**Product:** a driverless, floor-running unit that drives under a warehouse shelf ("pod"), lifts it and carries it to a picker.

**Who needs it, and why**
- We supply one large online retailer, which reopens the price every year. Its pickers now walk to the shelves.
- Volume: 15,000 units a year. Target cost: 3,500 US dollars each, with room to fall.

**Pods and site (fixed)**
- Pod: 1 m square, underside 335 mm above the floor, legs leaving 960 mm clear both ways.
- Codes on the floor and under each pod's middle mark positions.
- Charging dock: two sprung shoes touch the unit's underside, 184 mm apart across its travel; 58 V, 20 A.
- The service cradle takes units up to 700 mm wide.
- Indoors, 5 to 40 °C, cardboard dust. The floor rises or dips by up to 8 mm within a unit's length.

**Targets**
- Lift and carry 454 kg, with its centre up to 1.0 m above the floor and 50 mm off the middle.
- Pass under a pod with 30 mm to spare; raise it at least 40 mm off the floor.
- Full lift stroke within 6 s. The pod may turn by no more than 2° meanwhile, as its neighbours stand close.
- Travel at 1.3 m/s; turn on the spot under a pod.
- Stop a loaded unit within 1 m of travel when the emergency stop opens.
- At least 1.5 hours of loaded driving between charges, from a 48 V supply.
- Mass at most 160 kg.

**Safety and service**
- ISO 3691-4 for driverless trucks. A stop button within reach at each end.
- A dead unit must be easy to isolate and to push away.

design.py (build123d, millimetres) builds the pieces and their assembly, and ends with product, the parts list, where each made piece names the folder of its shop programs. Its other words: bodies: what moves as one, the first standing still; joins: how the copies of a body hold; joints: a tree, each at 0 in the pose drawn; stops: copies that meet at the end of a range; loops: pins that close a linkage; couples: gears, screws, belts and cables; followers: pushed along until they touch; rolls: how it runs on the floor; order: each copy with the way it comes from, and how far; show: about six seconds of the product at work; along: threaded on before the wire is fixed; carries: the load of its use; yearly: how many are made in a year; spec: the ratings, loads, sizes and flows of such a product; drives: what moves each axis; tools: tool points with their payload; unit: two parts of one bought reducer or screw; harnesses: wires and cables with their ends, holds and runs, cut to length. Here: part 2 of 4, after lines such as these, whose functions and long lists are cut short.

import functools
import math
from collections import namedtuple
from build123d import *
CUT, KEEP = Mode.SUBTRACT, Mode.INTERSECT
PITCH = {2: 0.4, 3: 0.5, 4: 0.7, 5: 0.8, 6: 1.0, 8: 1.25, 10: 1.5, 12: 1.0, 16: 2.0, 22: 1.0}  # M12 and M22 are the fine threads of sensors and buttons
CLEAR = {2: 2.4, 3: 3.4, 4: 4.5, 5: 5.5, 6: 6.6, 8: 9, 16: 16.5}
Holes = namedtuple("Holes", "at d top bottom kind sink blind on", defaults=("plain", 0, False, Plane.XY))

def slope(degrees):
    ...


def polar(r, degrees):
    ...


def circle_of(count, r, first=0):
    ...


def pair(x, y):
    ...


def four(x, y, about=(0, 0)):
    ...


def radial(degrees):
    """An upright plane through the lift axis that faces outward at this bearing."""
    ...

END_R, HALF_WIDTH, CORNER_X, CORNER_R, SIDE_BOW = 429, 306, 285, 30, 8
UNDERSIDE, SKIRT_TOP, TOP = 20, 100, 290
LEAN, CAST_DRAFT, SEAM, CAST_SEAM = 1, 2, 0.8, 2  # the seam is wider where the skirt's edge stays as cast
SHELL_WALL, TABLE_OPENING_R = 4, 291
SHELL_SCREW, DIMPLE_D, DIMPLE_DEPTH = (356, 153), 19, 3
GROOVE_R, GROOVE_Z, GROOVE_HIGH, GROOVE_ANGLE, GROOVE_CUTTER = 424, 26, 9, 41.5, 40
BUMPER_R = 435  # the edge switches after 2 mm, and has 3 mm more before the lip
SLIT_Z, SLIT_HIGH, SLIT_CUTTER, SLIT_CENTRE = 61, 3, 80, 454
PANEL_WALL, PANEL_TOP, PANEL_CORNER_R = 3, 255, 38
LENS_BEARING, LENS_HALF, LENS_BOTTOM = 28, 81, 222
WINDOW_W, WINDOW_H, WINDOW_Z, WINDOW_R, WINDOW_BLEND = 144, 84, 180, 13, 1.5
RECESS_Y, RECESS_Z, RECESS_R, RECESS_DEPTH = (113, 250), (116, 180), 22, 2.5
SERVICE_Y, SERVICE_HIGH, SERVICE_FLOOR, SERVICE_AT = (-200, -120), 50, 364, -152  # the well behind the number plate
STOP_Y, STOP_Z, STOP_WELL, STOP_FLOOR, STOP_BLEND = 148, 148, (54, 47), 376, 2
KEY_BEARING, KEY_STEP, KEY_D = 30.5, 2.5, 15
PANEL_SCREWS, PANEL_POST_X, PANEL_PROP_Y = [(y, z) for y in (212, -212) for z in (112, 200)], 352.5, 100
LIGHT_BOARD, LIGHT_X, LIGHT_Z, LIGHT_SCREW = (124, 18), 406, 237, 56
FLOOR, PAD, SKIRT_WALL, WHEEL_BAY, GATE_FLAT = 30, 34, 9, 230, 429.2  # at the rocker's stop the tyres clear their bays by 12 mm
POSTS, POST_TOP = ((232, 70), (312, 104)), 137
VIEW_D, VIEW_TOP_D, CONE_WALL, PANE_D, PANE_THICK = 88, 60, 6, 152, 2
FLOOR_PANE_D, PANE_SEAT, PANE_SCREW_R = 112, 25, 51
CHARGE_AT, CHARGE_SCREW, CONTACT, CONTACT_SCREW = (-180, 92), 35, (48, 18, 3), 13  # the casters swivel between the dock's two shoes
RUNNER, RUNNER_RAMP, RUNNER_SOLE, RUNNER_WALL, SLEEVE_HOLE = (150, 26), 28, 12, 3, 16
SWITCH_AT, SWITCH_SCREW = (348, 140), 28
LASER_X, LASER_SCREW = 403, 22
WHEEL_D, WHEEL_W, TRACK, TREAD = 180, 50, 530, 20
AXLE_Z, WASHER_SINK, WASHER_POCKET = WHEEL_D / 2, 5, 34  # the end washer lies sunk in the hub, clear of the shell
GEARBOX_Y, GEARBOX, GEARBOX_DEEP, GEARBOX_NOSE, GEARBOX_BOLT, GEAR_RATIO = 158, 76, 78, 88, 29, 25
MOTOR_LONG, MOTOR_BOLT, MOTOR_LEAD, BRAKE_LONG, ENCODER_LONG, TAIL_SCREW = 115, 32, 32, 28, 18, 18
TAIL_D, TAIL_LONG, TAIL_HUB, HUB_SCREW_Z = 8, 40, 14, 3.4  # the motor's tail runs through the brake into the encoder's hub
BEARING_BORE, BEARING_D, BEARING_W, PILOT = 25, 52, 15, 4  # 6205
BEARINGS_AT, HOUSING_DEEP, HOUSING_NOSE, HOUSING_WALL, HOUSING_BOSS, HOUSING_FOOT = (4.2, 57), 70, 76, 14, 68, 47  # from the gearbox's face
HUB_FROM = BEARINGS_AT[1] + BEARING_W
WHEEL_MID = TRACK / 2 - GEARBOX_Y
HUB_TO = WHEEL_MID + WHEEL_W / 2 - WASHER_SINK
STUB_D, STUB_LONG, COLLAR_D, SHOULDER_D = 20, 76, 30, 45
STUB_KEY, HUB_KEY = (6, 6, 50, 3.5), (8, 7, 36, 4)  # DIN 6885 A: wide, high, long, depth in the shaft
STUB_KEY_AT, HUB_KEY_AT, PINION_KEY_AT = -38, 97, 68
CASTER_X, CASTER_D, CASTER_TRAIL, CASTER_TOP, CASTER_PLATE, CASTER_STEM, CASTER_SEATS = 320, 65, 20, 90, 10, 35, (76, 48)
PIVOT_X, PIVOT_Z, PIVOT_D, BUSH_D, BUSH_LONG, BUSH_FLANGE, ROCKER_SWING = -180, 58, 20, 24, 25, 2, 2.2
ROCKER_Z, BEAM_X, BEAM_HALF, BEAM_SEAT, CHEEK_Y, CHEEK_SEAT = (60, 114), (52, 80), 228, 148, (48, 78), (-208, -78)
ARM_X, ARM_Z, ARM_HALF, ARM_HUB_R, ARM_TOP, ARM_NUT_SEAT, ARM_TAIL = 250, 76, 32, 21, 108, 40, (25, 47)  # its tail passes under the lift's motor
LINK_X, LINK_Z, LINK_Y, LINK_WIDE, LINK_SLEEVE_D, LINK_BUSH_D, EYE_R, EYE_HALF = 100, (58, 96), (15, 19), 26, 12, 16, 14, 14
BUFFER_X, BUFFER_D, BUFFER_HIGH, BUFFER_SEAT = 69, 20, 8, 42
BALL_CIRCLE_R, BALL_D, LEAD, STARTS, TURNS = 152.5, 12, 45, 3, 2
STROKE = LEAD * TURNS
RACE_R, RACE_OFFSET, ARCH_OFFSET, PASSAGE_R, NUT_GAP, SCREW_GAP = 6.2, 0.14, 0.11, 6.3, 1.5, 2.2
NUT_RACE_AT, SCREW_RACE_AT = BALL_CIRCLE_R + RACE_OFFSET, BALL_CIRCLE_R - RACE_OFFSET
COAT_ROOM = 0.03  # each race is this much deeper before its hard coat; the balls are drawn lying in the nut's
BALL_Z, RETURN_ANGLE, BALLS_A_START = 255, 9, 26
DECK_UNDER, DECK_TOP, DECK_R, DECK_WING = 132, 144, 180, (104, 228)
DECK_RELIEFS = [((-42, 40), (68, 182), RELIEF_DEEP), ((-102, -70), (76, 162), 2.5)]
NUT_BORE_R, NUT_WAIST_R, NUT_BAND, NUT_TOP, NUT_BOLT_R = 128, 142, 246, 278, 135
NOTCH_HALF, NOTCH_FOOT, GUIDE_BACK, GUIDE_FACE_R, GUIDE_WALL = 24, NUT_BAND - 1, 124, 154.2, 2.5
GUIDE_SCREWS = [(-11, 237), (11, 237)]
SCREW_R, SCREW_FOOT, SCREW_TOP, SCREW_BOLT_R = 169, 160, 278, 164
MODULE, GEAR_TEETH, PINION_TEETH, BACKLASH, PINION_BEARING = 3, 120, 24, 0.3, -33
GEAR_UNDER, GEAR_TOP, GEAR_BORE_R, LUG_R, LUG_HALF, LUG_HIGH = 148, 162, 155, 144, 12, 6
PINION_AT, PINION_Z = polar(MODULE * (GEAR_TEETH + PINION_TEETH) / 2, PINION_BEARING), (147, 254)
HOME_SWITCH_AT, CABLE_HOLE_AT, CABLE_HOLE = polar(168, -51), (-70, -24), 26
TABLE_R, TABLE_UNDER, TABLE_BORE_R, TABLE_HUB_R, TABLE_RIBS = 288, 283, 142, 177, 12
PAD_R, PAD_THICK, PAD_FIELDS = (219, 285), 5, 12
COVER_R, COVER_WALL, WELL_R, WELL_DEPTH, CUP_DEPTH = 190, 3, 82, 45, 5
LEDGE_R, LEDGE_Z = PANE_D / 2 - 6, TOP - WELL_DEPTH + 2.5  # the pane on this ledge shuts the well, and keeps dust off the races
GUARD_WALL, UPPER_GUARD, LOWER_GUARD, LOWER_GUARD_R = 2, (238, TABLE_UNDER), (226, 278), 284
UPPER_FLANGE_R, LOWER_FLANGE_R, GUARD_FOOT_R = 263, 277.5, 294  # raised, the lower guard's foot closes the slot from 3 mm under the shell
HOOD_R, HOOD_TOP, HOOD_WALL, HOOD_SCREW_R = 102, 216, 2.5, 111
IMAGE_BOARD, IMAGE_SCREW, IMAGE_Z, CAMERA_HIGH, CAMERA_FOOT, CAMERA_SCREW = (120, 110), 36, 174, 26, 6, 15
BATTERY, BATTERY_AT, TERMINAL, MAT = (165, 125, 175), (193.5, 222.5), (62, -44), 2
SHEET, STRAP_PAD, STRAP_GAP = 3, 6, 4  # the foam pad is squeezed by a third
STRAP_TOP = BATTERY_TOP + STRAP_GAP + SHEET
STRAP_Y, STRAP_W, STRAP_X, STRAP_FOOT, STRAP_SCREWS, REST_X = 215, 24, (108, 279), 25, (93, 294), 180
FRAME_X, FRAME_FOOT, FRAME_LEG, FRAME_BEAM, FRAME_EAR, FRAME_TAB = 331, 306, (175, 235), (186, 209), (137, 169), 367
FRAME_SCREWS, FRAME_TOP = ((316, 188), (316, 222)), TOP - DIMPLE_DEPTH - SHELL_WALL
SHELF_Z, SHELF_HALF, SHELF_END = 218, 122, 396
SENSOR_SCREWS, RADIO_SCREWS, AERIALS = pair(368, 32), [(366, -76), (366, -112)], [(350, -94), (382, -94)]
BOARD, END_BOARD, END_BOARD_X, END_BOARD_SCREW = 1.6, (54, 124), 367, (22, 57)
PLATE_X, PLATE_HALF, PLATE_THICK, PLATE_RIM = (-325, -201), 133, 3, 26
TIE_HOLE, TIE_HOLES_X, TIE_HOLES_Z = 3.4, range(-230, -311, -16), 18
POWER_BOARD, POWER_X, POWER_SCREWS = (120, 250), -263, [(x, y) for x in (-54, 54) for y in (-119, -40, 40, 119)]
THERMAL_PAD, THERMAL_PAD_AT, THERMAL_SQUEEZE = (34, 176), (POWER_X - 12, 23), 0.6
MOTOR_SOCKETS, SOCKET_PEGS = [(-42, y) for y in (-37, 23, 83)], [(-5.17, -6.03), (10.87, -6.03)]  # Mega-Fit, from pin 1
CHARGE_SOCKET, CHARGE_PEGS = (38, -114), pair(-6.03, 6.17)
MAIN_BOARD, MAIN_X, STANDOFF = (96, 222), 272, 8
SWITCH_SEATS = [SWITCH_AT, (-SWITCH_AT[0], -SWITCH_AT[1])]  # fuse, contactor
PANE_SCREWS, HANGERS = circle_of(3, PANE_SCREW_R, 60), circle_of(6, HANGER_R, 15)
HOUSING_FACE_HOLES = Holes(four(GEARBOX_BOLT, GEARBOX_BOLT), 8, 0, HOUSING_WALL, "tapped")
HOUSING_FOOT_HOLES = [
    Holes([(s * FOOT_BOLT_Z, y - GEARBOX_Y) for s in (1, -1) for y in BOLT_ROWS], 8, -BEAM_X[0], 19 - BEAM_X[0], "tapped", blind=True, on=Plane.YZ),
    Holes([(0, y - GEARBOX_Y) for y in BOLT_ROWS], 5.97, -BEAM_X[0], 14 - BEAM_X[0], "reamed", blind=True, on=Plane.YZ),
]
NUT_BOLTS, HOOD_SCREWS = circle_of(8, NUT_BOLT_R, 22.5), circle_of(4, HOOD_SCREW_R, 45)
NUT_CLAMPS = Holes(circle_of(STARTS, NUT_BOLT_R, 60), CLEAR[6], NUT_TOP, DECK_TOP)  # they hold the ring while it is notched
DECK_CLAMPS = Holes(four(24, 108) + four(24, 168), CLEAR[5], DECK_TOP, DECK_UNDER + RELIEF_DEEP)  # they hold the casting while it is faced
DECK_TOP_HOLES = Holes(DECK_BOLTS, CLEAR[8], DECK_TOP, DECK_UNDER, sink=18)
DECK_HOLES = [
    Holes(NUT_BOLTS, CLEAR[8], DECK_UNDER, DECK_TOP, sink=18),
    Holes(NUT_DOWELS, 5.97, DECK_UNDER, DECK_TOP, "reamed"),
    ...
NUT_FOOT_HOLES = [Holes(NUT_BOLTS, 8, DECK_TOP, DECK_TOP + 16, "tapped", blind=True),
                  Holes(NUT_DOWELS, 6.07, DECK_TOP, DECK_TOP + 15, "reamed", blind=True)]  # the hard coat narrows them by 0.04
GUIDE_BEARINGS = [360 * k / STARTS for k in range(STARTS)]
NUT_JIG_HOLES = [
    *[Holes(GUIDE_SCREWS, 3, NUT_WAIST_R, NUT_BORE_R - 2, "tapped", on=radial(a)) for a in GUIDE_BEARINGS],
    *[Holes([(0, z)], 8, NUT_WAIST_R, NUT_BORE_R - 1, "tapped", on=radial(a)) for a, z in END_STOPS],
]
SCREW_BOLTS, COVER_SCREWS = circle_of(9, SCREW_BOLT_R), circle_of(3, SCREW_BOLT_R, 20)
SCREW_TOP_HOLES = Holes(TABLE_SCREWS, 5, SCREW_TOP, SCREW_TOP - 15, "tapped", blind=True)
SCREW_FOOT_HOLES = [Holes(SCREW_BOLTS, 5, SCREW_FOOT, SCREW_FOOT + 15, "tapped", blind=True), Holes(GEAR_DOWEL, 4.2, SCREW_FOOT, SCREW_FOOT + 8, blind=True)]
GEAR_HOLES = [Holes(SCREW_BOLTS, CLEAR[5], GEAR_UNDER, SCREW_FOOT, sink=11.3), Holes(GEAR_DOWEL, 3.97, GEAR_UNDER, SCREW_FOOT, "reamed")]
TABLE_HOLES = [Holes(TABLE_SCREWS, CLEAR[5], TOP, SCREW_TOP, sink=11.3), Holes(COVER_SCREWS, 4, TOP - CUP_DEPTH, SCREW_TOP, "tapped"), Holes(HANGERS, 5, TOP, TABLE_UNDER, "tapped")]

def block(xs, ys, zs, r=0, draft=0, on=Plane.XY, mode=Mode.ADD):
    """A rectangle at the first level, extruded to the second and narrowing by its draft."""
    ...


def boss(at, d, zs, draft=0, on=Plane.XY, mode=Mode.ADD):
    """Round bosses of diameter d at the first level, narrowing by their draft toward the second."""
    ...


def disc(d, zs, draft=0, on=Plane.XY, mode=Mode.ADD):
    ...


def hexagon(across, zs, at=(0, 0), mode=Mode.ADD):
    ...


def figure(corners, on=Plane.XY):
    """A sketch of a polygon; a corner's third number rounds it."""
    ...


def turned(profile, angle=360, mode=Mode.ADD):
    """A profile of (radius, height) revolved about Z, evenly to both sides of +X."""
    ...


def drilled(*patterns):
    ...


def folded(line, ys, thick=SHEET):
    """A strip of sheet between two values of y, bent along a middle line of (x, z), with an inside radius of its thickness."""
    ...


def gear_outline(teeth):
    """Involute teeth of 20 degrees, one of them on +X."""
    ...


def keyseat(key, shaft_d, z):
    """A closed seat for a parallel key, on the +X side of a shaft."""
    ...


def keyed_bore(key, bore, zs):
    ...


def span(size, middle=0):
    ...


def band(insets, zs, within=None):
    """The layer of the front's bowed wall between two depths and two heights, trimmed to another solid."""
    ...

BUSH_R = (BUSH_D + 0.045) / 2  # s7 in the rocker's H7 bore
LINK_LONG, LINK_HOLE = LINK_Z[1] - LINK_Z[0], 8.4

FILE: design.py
def make_link_plate():
    """Two bolts clamp a pair of these on hardened sleeves, which turn in the bushes of the rocker and the arm."""
    with BuildPart() as plate:
        block(span(LINK_LONG + LINK_WIDE, LINK_LONG / 2), span(LINK_WIDE), (0, LINK_Y[1] - LINK_Y[0]), LINK_WIDE / 2 - 1)
        boss([(0, 0), (LINK_LONG, 0)], LINK_HOLE, (0, LINK_Y[1]), mode=CUT)
    return plate.part


# ---- Wheel drives: Z runs along the axle from the gearbox's face, X points to the rear

def housing_casting(stock=0):
    with BuildSketch(Plane.XY.offset(-2)) as body:
        Circle(HOUSING_BOSS / 2)
        Rectangle(BEAM_X[0] + 3.5, HOUSING_FOOT, align=(Align.MAX, Align.CENTER))
        fillet(body.vertices().filter_by(lambda v: v.X < 0), 3)
    with BuildPart() as housing:
        extrude(body.sketch, HOUSING_DEEP + 2, taper=1.5)
        block(span(GEARBOX), span(GEARBOX), (-2, HOUSING_WALL), 8, 1.5)
        disc(HOUSING_BOSS - 6, (HOUSING_DEEP, HOUSING_NOSE), 5)
        disc(BEARING_D - 3, (-2, HUB_FROM - 2), 1.5, mode=CUT)
        disc(SHOULDER_D - 3, (HUB_FROM - 2, HOUSING_NOSE), 3, mode=CUT)
        block(span(300), span(300), (-stock, -5), mode=CUT)
    return housing.part


def make_drive_housing():
    with BuildPart() as housing:
        add(housing_casting())
        block((-BEAM_X[0], GEARBOX), span(300), (0, HOUSING_NOSE), mode=KEEP)
        turned([(0, 0), (BEARING_D / 2 + 0.5, 0), (BEARING_D / 2, 0.5), (BEARING_D / 2, HUB_FROM), (SHOULDER_D / 2, HUB_FROM), (SHOULDER_D / 2, HOUSING_NOSE), (0, HOUSING_NOSE)], mode=CUT)
        drilled(HOUSING_FACE_HOLES, *HOUSING_FOOT_HOLES)
    return housing.part


STUB_R, SEAT_R, SLIP_R = STUB_D / 2 - 0.015, BEARING_BORE / 2 + 0.005, BEARING_BORE / 2 - 0.015
STUB_END = [(STUB_R - 1, -STUB_LONG), (STUB_R, 1 - STUB_LONG)]
AXLE_INNER = STUB_END + [(STUB_R, BEARINGS_AT[0] + 0.5), (SEAT_R - 0.5, BEARINGS_AT[0] + 0.5), (SEAT_R, BEARINGS_AT[0] + 1.5), (SEAT_R, BEARINGS_AT[0] + BEARING_W), (COLLAR_D / 2, BEARINGS_AT[0] + BEARING_W)]
AXLE_OUTER = [(SLIP_R - 1, HUB_TO - 2), (SLIP_R, HUB_TO - 3), (SLIP_R, HUB_FROM), (SEAT_R, HUB_FROM - 1), (SEAT_R, BEARINGS_AT[1]), (COLLAR_D / 2, BEARINGS_AT[1])]
SHAFT_TOP, SHAFT_COLLAR = PINION_Z[1] - DECK_UNDER + 0.6, PINION_Z[0] - DECK_UNDER  # the end washer seats on steel, and the nylon has room to swell
SHAFT_LOWER = STUB_END + [(STUB_R, PILOT), (COLLAR_D / 2, PILOT)]
SHAFT_UPPER = [(SLIP_R - 1, SHAFT_TOP), (SLIP_R, SHAFT_TOP - 1), (SLIP_R, SHAFT_COLLAR), (COLLAR_D / 2, SHAFT_COLLAR)]
END_THREAD = 20


def keyed_shaft(lower, upper, key_at, tapped_ends):
    with BuildPart() as shaft:
        turned([(0, lower[0][1]), *lower, *upper[::-1], (0, upper[0][1])])
        keyseat(STUB_KEY, STUB_D, STUB_KEY_AT)
        keyseat(HUB_KEY, BEARING_BORE, key_at)
        drilled(*[Holes([(0, 0)], 8, z, z - math.copysign(END_THREAD, z), "tapped", blind=True) for z in tapped_ends])
    return shaft.part


def make_axle():
    return keyed_shaft(AXLE_INNER, AXLE_OUTER, HUB_KEY_AT, [HUB_TO - 2])


def make_pinion_shaft():
    return keyed_shaft(SHAFT_LOWER, SHAFT_UPPER, PINION_KEY_AT, [SHAFT_TOP, -STUB_LONG])


RIM_R, RIM, NOSE_R, LAND_R = WHEEL_D / 2 - TREAD, span(WHEEL_W, WHEEL_MID), 20, COLLAR_D / 2
HUB_NOSE = [(LAND_R, HUB_FROM), (LAND_R, HUB_FROM + 1), (NOSE_R, HUB_FROM + 1), (NOSE_R, RIM[0])]  # the land bears on the bearing's inner ring, and the keyway opens through it


def hub_casting():
    """Boss, web and rim, parted in the middle of the web."""
    (z0, z1), (w0, w1) = span(WHEEL_W + 4, WHEEL_MID), span(14, WHEEL_MID)
    with BuildPart() as hub:
        turned([(0, HUB_FROM - 2), (22, HUB_FROM - 2), (23, w0, 4), (RIM_R - 9, w0, 4), (RIM_R - 8, z0), (RIM_R + 2, z0), (RIM_R + 3, WHEEL_MID),
                (RIM_R + 2, z1), (RIM_R - 8, z1), (RIM_R - 9, w1, 4), (23, w1, 4), (22, z1), (0, z1)])
    return hub.part


def make_wheel_hub():
    bore_r = BEARING_BORE / 2
    with BuildPart() as hub:
        add(hub_casting())
        turned([(bore_r, HUB_FROM + 0.5), (bore_r + 0.5, HUB_FROM), *HUB_NOSE, (RIM_R, RIM[0]), (RIM_R, RIM[1]), (bore_r, RIM[1])], mode=KEEP)
        disc(WASHER_POCKET, (HUB_TO, RIM[1]), mode=CUT)
        keyed_bore(HUB_KEY, BEARING_BORE, (HUB_FROM, RIM[1]))
    return hub.part


def make_tread():
    with BuildPart() as tread:
        turned([(RIM_R, RIM[0]), (WHEEL_D / 2, RIM[0] + 1.5, 4), (WHEEL_D / 2, RIM[1] - 1.5, 4), (RIM_R, RIM[1])])
    return tread.part


# ---- Lift

def races(r, zs):
    """Cuts the three right-handed ball races between two heights."""
    with BuildPart() as turn:
        with BuildLine() as helix:
            Helix(LEAD, LEAD, r)
        with BuildSketch(Plane.XZ):
            with Locations((r, ARCH_OFFSET)):
                Circle(RACE_R)
            with Locations((r, -ARCH_OFFSET)):
                Circle(RACE_R, mode=KEEP)
        sweep(path=helix.line, is_frenet=True)
    step, start = LEAD / STARTS, 40
    first = BALL_Z + LEAD * start / 360
    for k in range(math.floor((zs[0] - LEAD - RACE_R - first) / step) + 1, math.ceil((zs[1] + RACE_R - first) / step)):
        add(Pos(0, 0, first + k * step) * Rot(0, 0, start) * turn.part, mode=CUT)


def return_path(t):
    """A ball's middle, from the end of one race (t = 0) under the screw's land to the start of the next (t = 1)."""
    angle, part, pitch = RETURN_ANGLE * (2 * t - 1), min(max(t, 0), 1), LEAD / STARTS
    above = pitch * (1 + math.cos(math.pi * part)) / 2
    to_land = max(math.sqrt(RACE_R ** 2 - SCREW_GAP ** 2) - min(above, pitch - above), 0)
    sink = math.sqrt(RACE_R ** 2 - to_land ** 2) - SCREW_GAP
    return (*polar(BALL_CIRCLE_R - sink, angle), BALL_Z + LEAD * angle / 360 + above)


def ball_centre(k):
    """The balls lie evenly spaced along one endless way, which repeats from guide to guide: return, then race."""
    passage, per_degree = Edge.make_spline([return_path(n / 10) for n in range(11)]), math.radians(BALL_CIRCLE_R)
    run = (k + 0.5) / BALLS_A_START * (passage.length + per_degree * (360 / STARTS - 2 * RETURN_ANGLE))
    angle = RETURN_ANGLE + (run - passage.length) / per_degree
    return passage @ (run / passage.length) if angle < RETURN_ANGLE else Vector(*polar(BALL_CIRCLE_R - COAT_ROOM, angle), BALL_Z + LEAD * angle / 360)


NUT_R, SCREW_BORE_R = BALL_CIRCLE_R - NUT_GAP, BALL_CIRCLE_R + SCREW_GAP
GUIDE_BLEND = 0.5  # inside the ball guide's hollow
RUN_OUT = 4  # chamfers that keep the races from ending in feather edges
NUT_ENDS = [[(NUT_R - RUN_OUT, z), (NUT_R, z + s * RUN_OUT)] for z, s in ((NUT_BAND, 1), (NUT_TOP, -1))]
SCREW_ENDS = [[(SCREW_BORE_R + RUN_OUT, z), (SCREW_BORE_R, z + s * RUN_OUT)] for z, s in ((SCREW_FOOT, 1), (SCREW_TOP, -1))]


def make_ball_nut():
    with BuildPart() as nut:
        turned([(NUT_BORE_R, DECK_TOP + 0.5), (NUT_BORE_R + 0.5, DECK_TOP), (NUT_WAIST_R, DECK_TOP), (NUT_WAIST_R, NUT_BAND, 0.4), *NUT_ENDS[0], *NUT_ENDS[1][::-1], (NUT_BORE_R, NUT_TOP)])
        races(NUT_RACE_AT, (NUT_BAND, NUT_TOP))
        for a in GUIDE_BEARINGS:
            block((NUT_BORE_R - 5, NUT_R + 5), span(2 * NOTCH_HALF), (NOTCH_FOOT, NUT_TOP), on=Plane.XY.rotated((0, 0, a)), mode=CUT)
        drilled(NUT_CLAMPS, *NUT_FOOT_HOLES, *NUT_JIG_HOLES)
    return nut.part


def return_channel(r):
    """A U along the return path, open toward the screw."""
    sections = []
    for t in (k / 10 for k in range(-2, 13)):
        along = Vector(return_path(t + 0.01)) - Vector(return_path(t - 0.01))
        with BuildSketch(Plane(return_path(t), x_dir=(1, 0, 0), z_dir=(0, along.Y, along.Z))) as section:
            with BuildLine():
                ThreePointArc((0, r), (-r, 0), (0, -r))
                Polyline((0, -r), (BALL_D, -r - BALL_D * slope(2)), (BALL_D, r + BALL_D * slope(2)), (0, r))
            make_face()
        sections.append(section.sketch.face())
    with BuildPart() as channel:
        loft(sections)
    return channel.part


def guide_cup(inset=0):
    """The guide's body, which fills the nut's notch, or the room so far inside it."""
    with BuildPart() as cup:
        block(span(2 * (NOTCH_HALF - 0.1 - inset)), (NOTCH_FOOT + 0.1 + inset, NUT_TOP + 1 - inset), (GUIDE_BACK, SCREW_R), 1, 0.6, Plane.YZ)
        disc(2 * (GUIDE_FACE_R - inset), (DECK_TOP, TOP), on=Plane.XY.rotated((0, 0, 90)), mode=KEEP)
    return cup.part


def make_ball_guide():
    """It is fitted from the nut's bore, and reaches past the balls' middles: its walls push them sideways, and the screw's flank lifts them out of the race."""
    with BuildPart() as hollow:
        add(guide_cup(GUIDE_WALL))
        add(return_channel(PASSAGE_R + GUIDE_WALL), mode=CUT)
        fillet(hollow.faces().filter_by(GeomType.CYLINDER).filter_by(lambda face: face.center().X > GUIDE_FACE_R - 2 * GUIDE_WALL).edges(), GUIDE_BLEND)
    with BuildPart() as guide:
        block(span(2 * NOTCH_HALF - 6), (GUIDE_SCREWS[0][1] - 6, NOTCH_FOOT + 2), (GUIDE_BACK, NUT_WAIST_R), 1, 1, Plane.YZ)
        disc(2 * NUT_BORE_R, (DECK_TOP, TOP), on=Plane.XY.rotated((0, 0, 90)), mode=KEEP)
        add(guide_cup())
        add([hollow.part, return_channel(PASSAGE_R)], mode=CUT)
        boss(GUIDE_SCREWS, CLEAR[3], (GUIDE_BACK, NUT_WAIST_R), on=Plane.YZ, mode=CUT)
    return guide.part


def make_lift_screw():
    with BuildPart() as screw:
        turned([*SCREW_ENDS[0][::-1], (SCREW_R - 0.55, SCREW_FOOT), (SCREW_R - 0.05, SCREW_FOOT + 0.5), (SCREW_R - 0.05, SCREW_TOP - 0.5), (SCREW_R - 0.55, SCREW_TOP), *SCREW_ENDS[1]])
        races(SCREW_RACE_AT, (SCREW_FOOT, SCREW_TOP))
        drilled(SCREW_TOP_HOLES, *SCREW_FOOT_HOLES)
    return screw.part


def gear_bore():
    """The ring gear's bore with its stop lug."""
    with BuildSketch() as bore:
        with Locations(Rot(0, 0, 180)):
            Circle(GEAR_BORE_R)
        with Locations((LUG_R + LUG_HALF, 0)):
            Circle(LUG_HALF, mode=CUT)
        fillet(bore.vertices().filter_by(lambda v: v.X > 0 and abs(v.Y) > 1), 9)
    return bore.face()


def make_ring_gear():
    with BuildPart() as gear:
        extrude(Pos(0, 0, GEAR_UNDER) * gear_outline(GEAR_TEETH), GEAR_TOP - GEAR_UNDER)
        extrude(Pos(0, 0, GEAR_UNDER) * gear_bore(), LUG_HIGH, dir=(0, 0, 1), mode=CUT)
        disc(2 * GEAR_BORE_R, (GEAR_UNDER + LUG_HIGH, GEAR_TOP), mode=CUT)
        disc(2 * SCREW_R, (SCREW_FOOT, GEAR_TOP), mode=CUT)
        drilled(*GEAR_HOLES)
    return gear.part


def make_pinion():
    long = PINION_Z[1] - PINION_Z[0]
    with BuildPart() as pinion:
        extrude(gear_outline(PINION_TEETH), long)
        keyed_bore(HUB_KEY, BEARING_BORE, (0, long))
        disc(BEARING_BORE + 1, (0, 1), 45, mode=CUT)
    return pinion.part


def deck_reliefs():
    with BuildPart() as reliefs:
        for xs, ys, deep in DECK_RELIEFS:
            for s in (1, -1):
                block(xs, [s * y for y in ys], (DECK_UNDER - 2, DECK_UNDER + deep), 5, 5)
    return reliefs.part


def deck_casting(stock=0):
    with BuildSketch(Plane.XY.offset(DECK_UNDER - 2)) as outline:
        with Locations(Rot(0, 0, 90)):
            Circle(DECK_R)
        Rectangle(2 * DECK_WING[0], 2 * DECK_WING[1])
        with Locations((PINION_AT[0] - 21, PINION_AT[1] + 5)):
            Rectangle(GEARBOX + 44, GEARBOX + 12)
        fillet(outline.vertices(), 6)
    with BuildPart() as deck:
        extrude(outline.sketch, DECK_TOP - DECK_UNDER + 2 + stock, taper=CAST_DRAFT)
        for at, d in (((0, 0), VIEW_TOP_D + 1), (CABLE_HOLE_AT, CABLE_HOLE), (PINION_AT, BEARING_D - 4)):
            boss([at], d, (DECK_TOP + 2, DECK_UNDER - 2), CAST_DRAFT, mode=CUT)
        add(deck_reliefs(), mode=CUT)
        block(span(600), span(600), (DECK_UNDER - stock, 0), mode=CUT)
    return deck.part


def make_lift_deck():
    with BuildPart() as deck:
        add(deck_casting())
        boss([PINION_AT], BEARING_D, (DECK_UNDER, DECK_TOP), mode=CUT)
        boss([PINION_AT], BEARING_D + 1, (DECK_UNDER, DECK_UNDER + 1), 45, mode=CUT)
        drilled(DECK_CLAMPS, DECK_TOP_HOLES, *DECK_HOLES)
    return deck.part


def table_casting():
    with BuildPart() as table:
        turned([(TABLE_BORE_R, TOP), (TABLE_R - 0.15, TOP), (TABLE_R - 0.35, TABLE_UNDER), (TABLE_HUB_R, TABLE_UNDER, 3), (TABLE_HUB_R - 0.5, SCREW_TOP - 2),
                (SCREW_BORE_R + 1.5, SCREW_TOP - 2), (SCREW_BORE_R + 1, TABLE_UNDER, 3), (TABLE_BORE_R + 0.3, TABLE_UNDER)])
        with BuildPart(mode=Mode.PRIVATE) as rib:
            block((SCREW_R + 2, UPPER_FLANGE_R - 3), span(6), (TABLE_UNDER + 1, TABLE_UNDER - 21), 2.5, CAST_DRAFT)
            extrude(figure([(TABLE_HUB_R, TABLE_UNDER - 21), (TABLE_R, TABLE_UNDER - 21), (TABLE_R, TABLE_UNDER)], Plane.XZ), 10, both=True, mode=CUT)
        with PolarLocations(0, TABLE_RIBS):
            add(rib.part)
    return table.part


def make_table():
    with BuildPart() as table:
        add(table_casting())
        disc(2 * SCREW_R, (SCREW_TOP - 3, SCREW_TOP), mode=CUT)
        boss(COVER_SCREWS, 16, (TOP, TOP - CUP_DEPTH), mode=CUT)
        drilled(*TABLE_HOLES)
    return table.part


def make_table_pad():
    top = TOP + PAD_THICK
    with BuildPart() as pad:
        turned([(PAD_R[0], TOP), (PAD_R[1], TOP), (PAD_R[1] - 0.5, top, 1.5), (PAD_R[0] + 2, top, 1.5)])
        for k in range(PAD_FIELDS):
            groove = [(-1, top - 3), (1, top - 3), (3.5, top + 1), (-3.5, top + 1)]
            extrude(figure(groove, radial(360 * (k + 0.5) / PAD_FIELDS)), TABLE_OPENING_R, mode=CUT)
    return pad.part


def make_table_cover():
    top, foot = TOP + COVER_WALL, TOP - WELL_DEPTH
    with BuildPart() as cover:
        turned([(COVER_R, TOP), (COVER_R - 0.05, top, 1.5), (WELL_R, top, 5), (WELL_R - 3.9, LEDGE_Z, 1.5), (LEDGE_R + 0.1, LEDGE_Z), (LEDGE_R, foot),
                (WELL_R - 1.5, foot, 3), (WELL_R + 2.5, TOP, 2)])
        boss(COVER_SCREWS, 15, (TOP, TOP - CUP_DEPTH), 2)
        boss(COVER_SCREWS, 10, (top, TOP - CUP_DEPTH + 2.5), 2, mode=CUT)
        boss(COVER_SCREWS, CLEAR[4], (TOP, TOP - CUP_DEPTH), mode=CUT)
    return cover.part


def guard_ring(r, flange_r, zs, foot_r=0):
    """A wall that widens downward from an inward flange; it may end in an outward one."""
    (foot, top), t = zs, GUARD_WALL
    wide = r + (top - foot) * slope(0.6)
    rim = [(wide, foot + t, t / 4), (foot_r - 0.1, foot + t), (foot_r, foot)] if foot_r else [(wide, foot)]
    turned([(flange_r + 0.1, top), (r, top), *rim, (wide - t, foot), (r - t, top - t, t / 4), (flange_r, top - t)])


def make_upper_guard():
    with BuildPart() as guard:
        guard_ring(TABLE_R, UPPER_FLANGE_R, UPPER_GUARD)
        boss(HANGERS, 7, (UPPER_GUARD[1] - GUARD_WALL, UPPER_GUARD[1]), mode=CUT)  # wide enough for the moulding's scatter
    return guard.part


def make_lower_guard():
    with BuildPart() as guard:
        guard_ring(LOWER_GUARD_R, LOWER_FLANGE_R, LOWER_GUARD, GUARD_FOOT_R)
    return guard.part


def make_camera_hood():
    t = HOOD_WALL
    with BuildPart() as hood:
        turned([(VIEW_D / 2 + 0.1, HOOD_TOP), (HOOD_R - 3, HOOD_TOP, 6), (HOOD_R, DECK_TOP + t, 1.5), (HOOD_SCREW_R + 7, DECK_TOP + t), (HOOD_SCREW_R + 7.04, DECK_TOP),
                (HOOD_R - t, DECK_TOP, 3), (HOOD_R - 3 - t, HOOD_TOP - t, 3.5), (VIEW_D / 2, HOOD_TOP - t)])
        boss(HOOD_SCREWS, CLEAR[4], (DECK_TOP, DECK_TOP + t), mode=CUT)
    return hood.part


def make_camera_pane():
    with BuildPart() as pane:
        disc(PANE_D, (0, PANE_THICK))
    return pane.part


def make_floor_pane():
    with BuildPart() as pane:
        disc(FLOOR_PANE_D, (0, PANE_THICK))
        boss(PANE_SCREWS, CLEAR[3], (0, PANE_THICK), mode=CUT)
    return pane.part

# ---- Sheet metal, charge contacts and boards

STRAP_LINE = [(STRAP_X[0] - STRAP_FOOT, DECK_TOP + SHEET / 2), (STRAP_X[0], DECK_TOP + SHEET / 2), (STRAP_X[0], STRAP_TOP - SHEET / 2),
              (STRAP_X[1], STRAP_TOP - SHEET / 2), (STRAP_X[1], PAD + SHEET / 2), (STRAP_X[1] + STRAP_FOOT, PAD + SHEET / 2)]
STUD_HOLE, STANDOFF_HOLE, CLINCH_HOLE = 4, 4.2, 8.7


def make_battery_strap():
    with BuildPart() as strap:
        folded(STRAP_LINE, span(STRAP_W))
        boss([(x, 0) for x in STRAP_SCREWS], 7, (0, TOP), mode=CUT)
        boss([(REST_X, 0)], STUD_HOLE, (0, TOP), mode=CUT)
    return strap.part


SHELF_HOLES = [(four(*END_BOARD_SCREW, (END_BOARD_X, 0)), STANDOFF_HOLE), (SENSOR_SCREWS + RADIO_SCREWS, CLEAR[4]), (AERIALS, 12)]


def make_end_frame():
    foot, shelf, tab = PAD + SHEET / 2, SHELF_Z - SHEET / 2, FRAME_TOP - SHEET / 2
    with BuildPart() as frame:
        block(span(SHEET, FRAME_X), span(2 * FRAME_LEG[1]), FRAME_BEAM)
        folded([(FRAME_X, FRAME_BEAM[0]), (FRAME_X, shelf), (SHELF_END, shelf)], span(2 * SHELF_HALF))
        for s in (1, -1):
            folded([(FRAME_FOOT, foot), (FRAME_X, foot), (FRAME_X, FRAME_BEAM[1])], [s * y for y in FRAME_LEG])
            folded([(FRAME_X, FRAME_BEAM[0]), (FRAME_X, tab), (FRAME_TAB, tab)], [s * y for y in FRAME_EAR])
        for at, d in SHELF_HOLES + [(pair(*SHELL_SCREW), CLINCH_HOLE), ([p for at in FRAME_SCREWS for p in pair(*at)], 7)]:
            boss(at, d, (0, TOP), mode=CUT)
        boss(PANEL_SCREWS, 5, (0, END_R), on=Plane.YZ, mode=CUT)
    return frame.part


FRONT_POSTS = [p for at in POSTS for p in pair(*at)]
REAR_POSTS = [(-x, y) for x, y in FRONT_POSTS]
POWER_STANDOFFS = [(POWER_X + x, y) for x, y in POWER_SCREWS]
TIE_HOLES = [(x + s * TIE_HOLES_X.step / 4, TIE_HOLES_Z) for x in TIE_HOLES_X for s in (1, -1)]
MAIN_SCREWS = [(x - MAIN_X, y) for x, y in FRONT_POSTS]


def make_heat_plate():
    with BuildPart() as channel:
        folded([(-PLATE_HALF, PLATE_RIM), (-PLATE_HALF, PLATE_THICK / 2), (PLATE_HALF, PLATE_THICK / 2), (PLATE_HALF, PLATE_RIM)], PLATE_X, PLATE_THICK)
    with BuildPart() as plate:
        add(Rot(0, 0, -90) * channel.part)
        boss(REAR_POSTS, CLEAR[4], (0, PLATE_THICK), mode=CUT)
        boss(POWER_STANDOFFS, STANDOFF_HOLE, (0, PLATE_THICK), mode=CUT)
        boss(TIE_HOLES, TIE_HOLE, span(3 * PLATE_HALF), on=Plane.XZ, mode=CUT)
    return plate.part


def make_thermal_pad():
    return make_pad(*THERMAL_PAD, STANDOFF - PLATE_THICK + THERMAL_SQUEEZE)


def make_battery_mat():
    return make_pad(BATTERY[0] - 10, BATTERY[1] - 10, MAT)


def make_strap_pad():
    return make_pad(BATTERY[0] - 15, STRAP_W, STRAP_PAD)


CONTACT_TOP = RUNNER_SOLE + CONTACT[2]
POST_SEAT = CONTACT_TOP + RUNNER_WALL


def runner_hull(inset=0):
    """The runner with a ramp at each end, or the room so far inside it."""
    (long, wide), sole = RUNNER, RUNNER_SOLE + inset
    with BuildPart() as hull:
        block(span(long - 10 * inset), span(wide - 2 * inset), (UNDERSIDE, sole), 6 - inset, 3)
        for s in (1, -1):
            extrude(figure([(s * (long / 2 - RUNNER_RAMP), sole), (s * (long / 2 + 2), sole), (s * (long / 2 + 2), sole + 7)], Plane.XZ), wide, both=True, mode=CUT)
    return hull.part


def make_charge_runner():
    """It stands 8 mm under the belly, so that the dock's shoe rides up its ramp and never meets the casting."""
    posts, screws = circle_of(2, CONTACT_SCREW), circle_of(2, CHARGE_SCREW)
    with BuildPart() as runner:
        add(runner_hull())
        add(runner_hull(RUNNER_WALL), mode=CUT)
        block(span(CONTACT[0] + 2 * RUNNER_WALL), span(RUNNER[1] - 3), (RUNNER_SOLE + 1, POST_SEAT), draft=2)
        boss(screws, 13, (RUNNER_SOLE + 1, UNDERSIDE), 2)
        boss(screws, 8.6, (RUNNER_SOLE, UNDERSIDE - RUNNER_WALL), 2, mode=CUT)
        block(span(CONTACT[0] + 0.6), span(CONTACT[1] + 0.6), (RUNNER_SOLE, CONTACT_TOP), 4, 2, mode=CUT)
        # Sleeves insulate the posts from the chassis, and hexagon pockets keep them from turning
        boss(posts, SLEEVE_HOLE - 1.4, (POST_SEAT, PAD), 1)
        boss(posts, 10.4, (PAD, POST_SEAT + 3), 1, mode=CUT)
        for at in posts:
            hexagon(8.2, (POST_SEAT, PAD), at, CUT)
        boss(posts, 7.2, (0, PAD), mode=CUT)
        boss(screws, CLEAR[4], (0, PAD), mode=CUT)
    return runner.part


CONTACT_HOLES = Holes([(s * CONTACT_SCREW, 0) for s in (1, -1)], CLEAR[4], 0, CONTACT[2], sink=9.1)


def make_charge_contact():
    with BuildPart() as contact:
        block(span(CONTACT[0]), span(CONTACT[1]), (0, CONTACT[2]), 4)
        drilled(CONTACT_HOLES)
    return contact.part


def bare_board(size, screws, hole=3.2):
    with BuildPart() as board:
        block(span(size[0]), span(size[1]), (0, BOARD))
        boss(screws, hole, (0, BOARD), mode=CUT)
    return board.part


def make_power_board():
    with BuildPart() as board:
        add(bare_board(POWER_BOARD, POWER_SCREWS))
        boss([(x + u, y + v) for x, y in MOTOR_SOCKETS for u, v in SOCKET_PEGS], 3, (0, BOARD), mode=CUT)
        boss([(CHARGE_SOCKET[0] + u, CHARGE_SOCKET[1] + v) for u, v in CHARGE_PEGS], 3, (0, BOARD), mode=CUT)
    return board.part


def make_main_board():
    return bare_board(MAIN_BOARD, MAIN_SCREWS, 4.3)


def make_end_board():
    return bare_board(END_BOARD, four(*END_BOARD_SCREW))


def make_light_board():
    return bare_board(LIGHT_BOARD, [(s * LIGHT_SCREW, 0) for s in (1, -1)])


def make_image_board():
    with BuildPart() as board:
        add(bare_board(IMAGE_BOARD, four(IMAGE_SCREW, IMAGE_SCREW)))
        boss(circle_of(4, CAMERA_SCREW), 2.2, (0, BOARD), mode=CUT)
    return board.part


# ---- Standard parts and bought units

HEADS = {  # diameter, height, key
    "ISO4762": {2: (3.8, 2, 1.5), 3: (5.5, 3, 2.5), 4: (7, 4, 3), 5: (8.5, 5, 4), 6: (10, 6, 5), 8: (13, 8, 6)},
    "ISO7380": {3: (5.7, 1.65, 2), 4: (7.6, 2.2, 2.5), 6: (10.5, 3.3, 4), 8: (14, 4.4, 5)},
    "ISO10642": {3: (6.72, 1.86, 2), 4: (8.96, 2.48, 2.5), 5: (11.2, 3.1, 3), 8: (17.92, 4.96, 5)},
    "TAPPING": {2.9: (5.5, 2.4, 2), 4.2: (8, 3.5, 3)},
}


def make_screw(standard, d, long):
    (head, high, key), r = HEADS[standard][d], d / 2
    tip = [(0, -long), (0.1 * d, -long), (r, 0.8 * d - long)] if standard == "TAPPING" else [(0, -long), (0.8 * r, -long), (r, 0.1 * d - long)]
    top = 0 if standard == "ISO10642" else high
    with BuildPart() as screw:
        if standard == "ISO10642":
            turned(tip + [(r, -high), (head / 2, 0), (0, 0)])
        elif standard == "ISO4762":
            turned(tip + [(r, 0), (head / 2, 0), (head / 2, 0.9 * high), (0.45 * head, high), (0, high)])
        else:
            turned(tip + [(r, 0), (head / 2, 0), (head / 2, high, 0.8 * high), (0, high)])
        hexagon(key, (top - 0.6 * high, top), mode=CUT)
    return screw.part


def make_ring(outside, bore, high):
    with BuildPart() as ring:
        disc(outside, (0, high))
        disc(bore, (0, high), mode=CUT)
    return ring.part


def make_nut(d, across, high):
    with BuildPart() as nut:
        hexagon(across, (0, high))
        disc(d, (0, high), mode=CUT)
    return nut.part


def make_caster_nut():
    with BuildPart() as nut:
        hexagon(24, (0, 12))
        disc(22.6, (12, 16), 20)
        disc(16, (0, 16), mode=CUT)
    return nut.part


def make_round(*profile):
    with BuildPart() as part:
        turned(list(profile))
    return part.part


def make_pad(long, wide, thick):
    with BuildPart() as pad:
        block(span(long), span(wide), (0, thick))
    return pad.part


def make_ball():
    with BuildPart() as ball:
        Sphere(BALL_D / 2)
    return ball.part


def make_key(wide, high, long, depth):
    with BuildPart() as key:
        with BuildSketch(Plane.YZ.offset(-depth)):
            SlotOverall(long, wide, rotation=90)
        extrude(amount=high)
    return key.part


def make_dowel(d, long):
    return make_round((0, 0), (d / 2 - 0.4, 0), (d / 2, 0.2 * d), (d / 2, long - 0.2 * d), (d / 2 - 0.4, long), (0, long))


def make_set_screw(d, long):
    with BuildPart() as screw:
        turned([(0, 0), (d / 2, 0), (d / 2, d / 8 - long), (0.35 * d, -long), (0, -long)])
        hexagon(d / 2, (-d / 2, 0), mode=CUT)
    return screw.part


def make_bush():
    bore, deep = PIVOT_D / 2, BUSH_FLANGE - BUSH_LONG
    return make_round((bore, deep), (BUSH_D / 2 - 0.5, deep), (BUSH_R, deep + 1), (BUSH_R, 0), (bore + 4, 0), (bore + 4, BUSH_FLANGE), (bore, BUSH_FLANGE))


def make_link_bush():
    bore, r, half = LINK_SLEEVE_D / 2 + 0.02, (LINK_BUSH_D + 0.037) / 2, BUSH_LONG / 2  # s7 in an H7 bore
    return make_round((bore, -half), (r - 0.5, -half), (r, 1 - half), (r, half - 1), (r - 0.5, half), (bore, half))


def make_buffer():
    return make_round((0, -10), (3, -10), (3, 0), (BUFFER_D / 2, 0), (BUFFER_D / 2, BUFFER_HIGH, 0.5), (0, BUFFER_HIGH))


def make_pillar():
    with BuildPart() as pillar:
        hexagon(5.5, (0, IMAGE_Z - DECK_TOP))
        disc(3, (-6, 0))
        disc(3, (IMAGE_Z - DECK_TOP - 8, IMAGE_Z - DECK_TOP), mode=CUT)
    return pillar.part


def make_grommet():
    r, thick = CABLE_HOLE / 2 - 0.4, DECK_TOP - DECK_UNDER
    return make_round((9, -3, 1), (r - 0.5, -3), (r + 1.2, 0), (r, 0), (r, thick), (r + 3, thick), (r + 3, thick + 2, 1), (9, thick + 2, 1))


def make_tie_mount():
    with BuildPart() as mount:
        block(span(19), span(19), (0, 1.5), 2)
        block(span(9), span(9), (1.5, 5))
        block(span(5), span(9), (1.5, 3.5), mode=CUT)
    return mount.part


INPUT = Plane((0, 0, -GEARBOX_DEEP / 2), x_dir=(0, 1, 0), z_dir=(1, 0, 0))  # the gearbox's input axis


def make_gearbox_case():
    with BuildPart() as case:
        block(span(GEARBOX), span(GEARBOX), (-GEARBOX_DEEP, 0), 6)
        disc(BEARING_D - 0.04, (0, PILOT))
        disc(GEARBOX - 10, (GEARBOX / 2, GEARBOX_NOSE), on=INPUT)
        block(span(GEARBOX), span(GEARBOX), (GEARBOX_NOSE - 12, GEARBOX_NOSE), 5, on=INPUT)
        disc(32.2, (-GEARBOX_DEEP, PILOT), mode=CUT)
        disc(62, (-22.2, -9.8), mode=CUT)
        disc(22.2, (0, GEARBOX_NOSE), on=INPUT, mode=CUT)
        disc(42, (44.8, 55.2), on=INPUT, mode=CUT)
        disc(50, (GEARBOX_NOSE - 3, GEARBOX_NOSE), on=INPUT, mode=CUT)
        boss(four(GEARBOX_BOLT, GEARBOX_BOLT), CLEAR[8], (-GEARBOX_DEEP, 0), mode=CUT)
        boss(four(MOTOR_BOLT, MOTOR_BOLT), 5, (GEARBOX_NOSE - 12, GEARBOX_NOSE), on=INPUT, mode=CUT)
    return case.part


def make_gearbox_output():
    with BuildPart() as output:
        disc(32, (-GEARBOX_DEEP - 0.5, PILOT))
        disc(60, (-22, -10))
        keyed_bore(STUB_KEY, STUB_D, (-GEARBOX_DEEP - 1, PILOT))
    return output.part


def flatted(d, zs, mode=Mode.ADD):
    """A shaft, or its bore, with a driving flat."""
    with BuildSketch(Plane.XY.offset(zs[0])) as section:
        Circle(d / 2)
        with Locations((d - 1, 0)):
            Rectangle(d, d, mode=CUT)
    extrude(section.sketch, zs[1] - zs[0], mode=mode)


def make_gearbox_input():
    with BuildPart() as shaft:
        disc(22, (17 - GEARBOX_NOSE, -4))
        disc(40, (45 - GEARBOX_NOSE, 55 - GEARBOX_NOSE))
        flatted(12, (-31, 0), CUT)
    return shaft.part


TAIL_X, TAIL_Y = circle_of(2, TAIL_SCREW), circle_of(2, TAIL_SCREW, 90)


def make_motor_stator():
    with BuildPart() as stator:
        block(span(GEARBOX), span(GEARBOX), (0, 10), 5)
        turned([(0, -2.5), (24.98, -2.5), (24.98, 5), (37, 5), (37, 92), (37.5, 92), (37.5, MOTOR_LONG), (0, MOTOR_LONG)])
        boss([(MOTOR_LEAD, 0)], 10, (MOTOR_LONG, MOTOR_LONG + 6))
        boss(four(MOTOR_BOLT, MOTOR_BOLT), CLEAR[5], (0, 10), mode=CUT)
        disc(12.1, (-3, MOTOR_LONG), mode=CUT)
        disc(39, (14.8, 95.2), mode=CUT)
        boss(TAIL_Y, 3, (MOTOR_LONG - 10, MOTOR_LONG), mode=CUT)
    return stator.part


def make_motor_rotor():
    with BuildPart() as rotor:
        disc(12, (-3, MOTOR_LONG))
        disc(38, (15, 95))
        flatted(12, (-30, -3))
        flatted(TAIL_D, (MOTOR_LONG, MOTOR_LONG + TAIL_LONG))
    return rotor.part


def make_brake_body():
    with BuildPart() as brake:
        disc(50, (0, BRAKE_LONG))
        disc(14.2, (0, BRAKE_LONG), mode=CUT)
        disc(31, (3.8, 8.2), mode=CUT)
        boss(TAIL_Y, CLEAR[3], (0, BRAKE_LONG), mode=CUT)
        boss(TAIL_Y, 6.5, (ENCODER_LONG, BRAKE_LONG), mode=CUT)
        boss(TAIL_X, 3, (BRAKE_LONG - 10, BRAKE_LONG), mode=CUT)
    return brake.part


def make_brake_disc():
    """It floats on the flat of the motor's tail."""
    with BuildPart() as rotor:
        disc(TAIL_HUB, (0.5, 12))
        disc(30, (4, 8))
        flatted(TAIL_D, (0, BRAKE_LONG), CUT)
    return rotor.part


def make_encoder_body():
    with BuildPart() as encoder:
        disc(44, (0, ENCODER_LONG))
        disc(14.2, (0, 14), mode=CUT)
        disc(28, (5.5, 7.5), mode=CUT)
        boss(TAIL_Y, CLEAR[3], (0, ENCODER_LONG), mode=CUT)
        boss([(0, HUB_SCREW_Z)], 4, (0, -22), on=Plane.YZ, mode=CUT)  # the key's way to the hub's set screw
    return encoder.part


def make_encoder_disc():
    with BuildPart() as wheel:
        disc(TAIL_HUB, (1, TAIL_LONG - BRAKE_LONG))
        disc(26, (6, 7))
        flatted(TAIL_D, (0, ENCODER_LONG), CUT)
        boss([(0, HUB_SCREW_Z)], 3, (0, TAIL_HUB), on=Plane.YZ, mode=CUT)
    return wheel.part


def make_caster_fork():
    with BuildPart() as fork:
        disc(70, (CASTER_TOP - 20, CASTER_TOP - 9.1))
        extrude(figure([(20, CASTER_TOP - 20), (-32, CASTER_TOP - 20), (-CASTER_TRAIL - 15, 19, 10), (-CASTER_TRAIL + 12, 19, 10)], Plane.XZ), 10, both=True)
        disc(20.1, (CASTER_TOP - 14, CASTER_TOP), mode=CUT)
        disc(50.2, (CASTER_TOP - 17.1, CASTER_TOP - 12.9), mode=CUT)
        boss([(-CASTER_TRAIL, CASTER_D / 2)], 12.1, (-11, 11), on=Plane.XZ, mode=CUT)
    return fork.part


def make_caster_stem():
    return make_round(*[(r, CASTER_TOP + z) for r, z in ((0, -17), (25, -17), (25, -13), (10, -13), (10, -9), (35, -9), (35, 0), (8, 0), (8, CASTER_STEM - 1), (7, CASTER_STEM), (0, CASTER_STEM))])


def make_caster_wheels():
    half = [(6, 10.2), (14, 10.2), (14, 12), (CASTER_D / 2, 12, 3), (CASTER_D / 2, 34, 3), (28, 34), (26, 30), (10, 30), (10, 34), (0, 34)]
    return make_round(*half, *[(p[0], -p[1], *p[2:]) for p in half[::-1]])


def studs(at, z):
    """M5 terminal studs on their pads."""
    boss(at, 14, (z - 2, z))
    boss(at, 5, (z, z + 9))


def make_battery():
    (long, wide, high), terminals = BATTERY, [(s * TERMINAL[0], TERMINAL[1]) for s in (1, -1)]
    with BuildPart() as battery:
        block(span(long - 2), span(wide - 2), (0, high - 20), 5)
        block(span(long), span(wide), (high - 20, high), 6)
        studs(terminals, high + 2)
    return battery.part


SWITCH_STUD, FUSE_HIGH, SWITCH_HIGH, CONTACTOR_HIGH, SOCKET_HIGH = 13, 28, 38, 56, 16


def switch_base():
    block(span(2 * SWITCH_SCREW + 12), span(30), (0, 5), 5)
    boss([(s * SWITCH_SCREW, 0) for s in (1, -1)], CLEAR[5], (0, 5), mode=CUT)


def make_fuse():
    with BuildPart() as holder:
        switch_base()
        block(span(44), span(22), (5, FUSE_HIGH - 2), 3)
        block(span(10), span(12), (FUSE_HIGH - 2, FUSE_HIGH + 5), 1)
        studs(circle_of(2, SWITCH_STUD), FUSE_HIGH)
    return holder.part


def make_disconnect():
    """Z points inward from the back of the panel."""
    with BuildPart() as switch:
        block(span(44), span(38), (0, SWITCH_HIGH - 2), 4)
        disc(22, (0, -8))
        disc(8.1, (-8, 10), mode=CUT)
        disc(16.2, (5.9, 10.1), mode=CUT)
        studs(circle_of(2, SWITCH_STUD), SWITCH_HIGH)
    return switch.part


def make_disconnect_knob():
    with BuildPart() as knob:
        turned([(0, 10), (8, 10), (8, 6), (4, 6), (4, -8.2), (16, -8.2), (16, -11), (0, -11)])
        block(span(30), span(8), (-11, -25), 3)
        boss([(0, -19)], 6.5, span(10), on=Plane.XZ, mode=CUT)
    return knob.part


def make_release_socket():
    with BuildPart() as body:
        turned([(0, SOCKET_HIGH), (9, SOCKET_HIGH), (9, 3), (14, 3), (14, 0), (11, 0), (11, -16), (9, -16), (9, -4), (0, -4)])
        boss(circle_of(3, 4.5), 2.4, (-4, 6), mode=CUT)
    return body.part


def make_contactor():
    with BuildPart() as contactor:
        switch_base()
        disc(44, (5, CONTACTOR_HIGH - 2))
        studs(circle_of(2, SWITCH_STUD), CONTACTOR_HIGH)
    return contactor.part


def make_line_laser():
    with BuildPart() as laser:
        block(span(14), span(2 * LASER_SCREW + 12), (0, 4), 3)
        block(span(14), span(30), (4, 38), 2)
        boss([(0, SLIT_Z + SLIT_HIGH / 2 - PAD)], 12, (7, 10), on=Plane.YZ)
        boss(pair(0, LASER_SCREW), CLEAR[4], (0, 4), mode=CUT)
    return laser.part


def make_obstacle_camera():
    top = SHELF_Z - SHEET
    with BuildPart() as camera:
        block((350, 396), span(100), (WINDOW_Z - 28, top), 5)
        boss([(0, WINDOW_Z)], 30, (396, 412), on=Plane.YZ)
        boss([(s * 34, WINDOW_Z) for s in (1, -1)], 18, (396, 402), on=Plane.YZ)
        boss(SENSOR_SCREWS, 4, (top - 8, top), mode=CUT)
    return camera.part


def make_radio():
    top = SHELF_Z - SHEET
    with BuildPart() as radio:
        block((340, 392), (-119, -69), (top - 22, top), 3)
        boss(AERIALS, 6, (top, SHELF_Z + 6))
        boss(RADIO_SCREWS, 4, (top - 8, top), mode=CUT)
    return radio.part


def make_camera():
    """It stands on two feet over the board's socket; its plug isn't drawn."""
    lens, feet = [(0, 8), (8, 8), (8, 16), (6, 16), (6, 20), (7.5, 20), (7.5, CAMERA_HIGH), (5, CAMERA_HIGH), (4, CAMERA_HIGH - 1.5), (0, CAMERA_HIGH - 1)], circle_of(2, CAMERA_SCREW)
    with BuildPart() as camera:
        block(span(22), span(22), (CAMERA_FOOT, CAMERA_FOOT + 8), 2)
        block(span(2 * CAMERA_SCREW + 6), span(6), (CAMERA_FOOT, CAMERA_FOOT + 2), 2)
        turned([(r, CAMERA_FOOT + z) for r, z in lens])
        boss(feet, 5, (0, CAMERA_FOOT))
        boss(feet, 2, (0, CAMERA_FOOT), mode=CUT)
    return camera.part


def make_stop_block():
    with BuildPart() as contact:
        block(span(30), span(34), (-36, 0), 4)
        disc(22, (-14, 0), mode=CUT)
    return contact.part


def make_keypad():
    with BuildPart() as film:
        block(span(62), span(23, STOP_Z), (END_R - 20, END_R), 10, on=radial(KEY_BEARING))
        add(band((-0.6, 0), RECESS_Z), mode=KEEP)
    return film.part


def make_key_dome():
    with BuildPart() as key:
        boss([(0, STOP_Z)], KEY_D, (END_R - 20, END_R), on=Plane.YZ)
        add(band((-1.6, -0.6), RECESS_Z), mode=KEEP)
    return key.part


def make_bumper():
    z0, z1 = GROOVE_Z + 0.1, GROOVE_Z + GROOVE_HIGH - 0.1
    with BuildPart() as edge:
        turned([(GROOVE_R, z0), (BUMPER_R, z0, 3.5), (BUMPER_R, z1, 3.5), (GROOVE_R, z1)], 2 * GROOVE_ANGLE)
        with Locations([(*polar(BUMPER_R - GROOVE_HIGH / 2, s * GROOVE_ANGLE), (z0 + z1) / 2) for s in (1, -1)]):
            Sphere(GROOVE_HIGH / 2 - 0.2)
    return edge.part


# ---- The pieces, and where their copies stand

Piece = namedtuple("Piece", "make places entry")
later = functools.partial


def toward(at, way):
    return Plane(at, z_dir=way).location


def level(at, z, flipped=False):
    return [Pos(x, y, z) * Rot(180 * flipped, 0, 0) for x, y in at]


def within(frames, places):
    return [frame * place for frame in frames for place in places]


def thread(d, start, end, male=False):
    return {"male": male, "d": d, "pitch": PITCH[d], "from": list(start), "to": list(end)}


def threads(d, at, zs, male=False, on=Plane.XY):
    return [thread(d, on.from_local_coords((x, y, zs[0])), on.from_local_coords((x, y, zs[1])), male) for x, y in at]


def made(make, material, finish, places, **more):
    return Piece(make, places, {"folder": make.__name__.removeprefix("make_"), "material": material, "finish": finish, **more})


def unit(make, name, material, finish, grams, places, **more):
    return Piece(make, places, {"bought": name, "material": material, "finish": finish, "grams": grams, **more})


def standard(make, name, places, **more):
    return Piece(make, places, {"bought": name, **more})


def screws(norm, d, long, places, locked=True, **more):
    size = f"{d}x{long}" if norm == "TAPPING" else f"M{d}x{long}" + " with locking patch" * locked  # DIN 267-28
    return standard(later(make_screw, norm, d, long), f"{norm} {size}", places, **more)


HOME, RAISED, ENDS = [Location()], [Pos(0, 0, STROKE)], [Location(), Rot(0, 0, 180)]
AXLES = [Plane((0, s * GEARBOX_Y, AXLE_Z), x_dir=(-1, 0, 0), z_dir=(0, s, 0)).location for s in (1, -1)]
GEARBOXES = AXLES + [Pos(*PINION_AT, DECK_UNDER) * Rot(0, 0, 90)]  # left, right, lift
PINION_SHAFT = [Pos(*PINION_AT, DECK_UNDER) * Rot(0, 0, PINION_BEARING + 180 + (PINION_BEARING - 180 / GEAR_TEETH) * GEAR_TEETH / PINION_TEETH)]
SHAFTS = AXLES + PINION_SHAFT
MOTORS = [box * INPUT.offset(GEARBOX_NOSE).location * Rot(0, 0, turn) for box, turn in zip(GEARBOXES, (90, 90, -90))]
ROTORS = within(MOTORS, [Rot(0, 0, -90)])
BRAKE_DISCS = within(ROTORS, [Pos(0, 0, MOTOR_LONG)])
BRAKES = [motor * Pos(0, 0, MOTOR_LONG) * Rot(0, 0, turn) for motor, turn in zip(MOTORS, (180, 0, 0))]
ENCODER_DISCS = within(BRAKE_DISCS, [Pos(0, 0, BRAKE_LONG)])
ENCODERS = within(ENCODER_DISCS, [Rot(0, 0, 180)])
CASTERS = level([(CASTER_X, 0), (-CASTER_X, 0)], 0)
BATTERIES = [Pos(x, y, FLOOR + MAT) * Rot(0, 0, 0 if y > 0 else 180) for x, y in four(*BATTERY_AT)]  # front left, front right, rear left, rear right
TERMINALS = [(s * TERMINAL[0], TERMINAL[1]) for s in (1, -1)]  # plus, minus
STRAPS = [end * Pos(0, s * STRAP_Y, 0) for end, order in zip(ENDS, ((1, -1), (-1, 1))) for s in order]
CABLE_LUG, WAVE = 1, 0.5  # thickness of a ring terminal and of its flattened spring washer
SERVICE = within(ENDS, [Plane((SERVICE_FLOOR - PANEL_WALL, SERVICE_AT, STOP_Z), x_dir=(0, 0, -1), z_dir=(-1, 0, 0)).location])
SWITCHES, SWITCH_STUDS = [Pos(*SWITCH_SEATS[0], PAD), SERVICE[0], Pos(*SWITCH_SEATS[1], PAD)], circle_of(2, SWITCH_STUD)  # fuse, disconnect, contactor
STUD_SEATS = within(BATTERIES, level(TERMINALS, BATTERY[2] + 2)) + [p for seat, z in zip(SWITCHES, (FUSE_HIGH, SWITCH_HIGH, CONTACTOR_HIGH)) for p in within([seat], level(SWITCH_STUDS, z))]
LENSES = {side: within(ENDS, [Rot(0, 0, side * LENS_BEARING)]) for side in (1, -1)}
LIGHTS = [LENSES[side][end] * Plane.YZ.offset(LIGHT_X - BOARD).location * Pos(0, LIGHT_Z, 0) * Rot(0, 0, 0 if side > 0 else 180) for end in (0, 1) for side in (1, -1)]
STOPS = within(ENDS, [Plane.YZ.offset(STOP_FLOOR).location * Pos(STOP_Y, STOP_Z, 0)])
LASERS = within(ENDS, [Pos(LASER_X, 0, PAD)])
CAMERAS = [Pos(0, 0, IMAGE_Z + BOARD), Pos(0, 0, IMAGE_Z) * Rot(180, 0, 90)]
CHARGE_POST = 20
CHARGE_TERMINAL_Z = POST_SEAT + CHARGE_POST
POWER_Z, END_BOARD_Z = POST_TOP + STANDOFF, SHELF_Z - SHEET + STANDOFF
PIVOT = Plane((PIVOT_X, 0, PIVOT_Z), x_dir=(0, 0, -1), z_dir=(0, 1, 0)).location
ARM_PIVOT = Plane((ARM_X, 0, ARM_Z), x_dir=(0, 0, 1), z_dir=(0, 1, 0)).location
LINK_EYES = [Plane((LINK_X, 0, z), x_dir=(-1, 0, 0), z_dir=(0, 1, 0)).location for z in LINK_Z]  # in the arm, in the rocker
# Cable ties: each harness has its own lane along the floor, and is tied down there before the rocker and the lift go in over it
LANES = {"rear bus": (104, range(-240, 241, 120)), "lift motor": (117, (-218, -142, -50, 80)), "brake": (129, (-190, -75, 24, 102)), "lift encoder": (141, (-160, -50, 55)),
         "power bus": (-112, range(-240, 241, 120)), "home": (-138, (-160, -40, 60)), "image bus": (-90, (0, 120, 240))}
TIES = {f"{lane} {k}": ("Chassis-1", Pos(x, y, FLOOR)) for lane, (y, xs) in LANES.items() for k, x in enumerate(xs, 1)}
TIES["charge"] = "Chassis-1", Pos(-217, 0, FLOOR) * Rot(0, 0, 90)
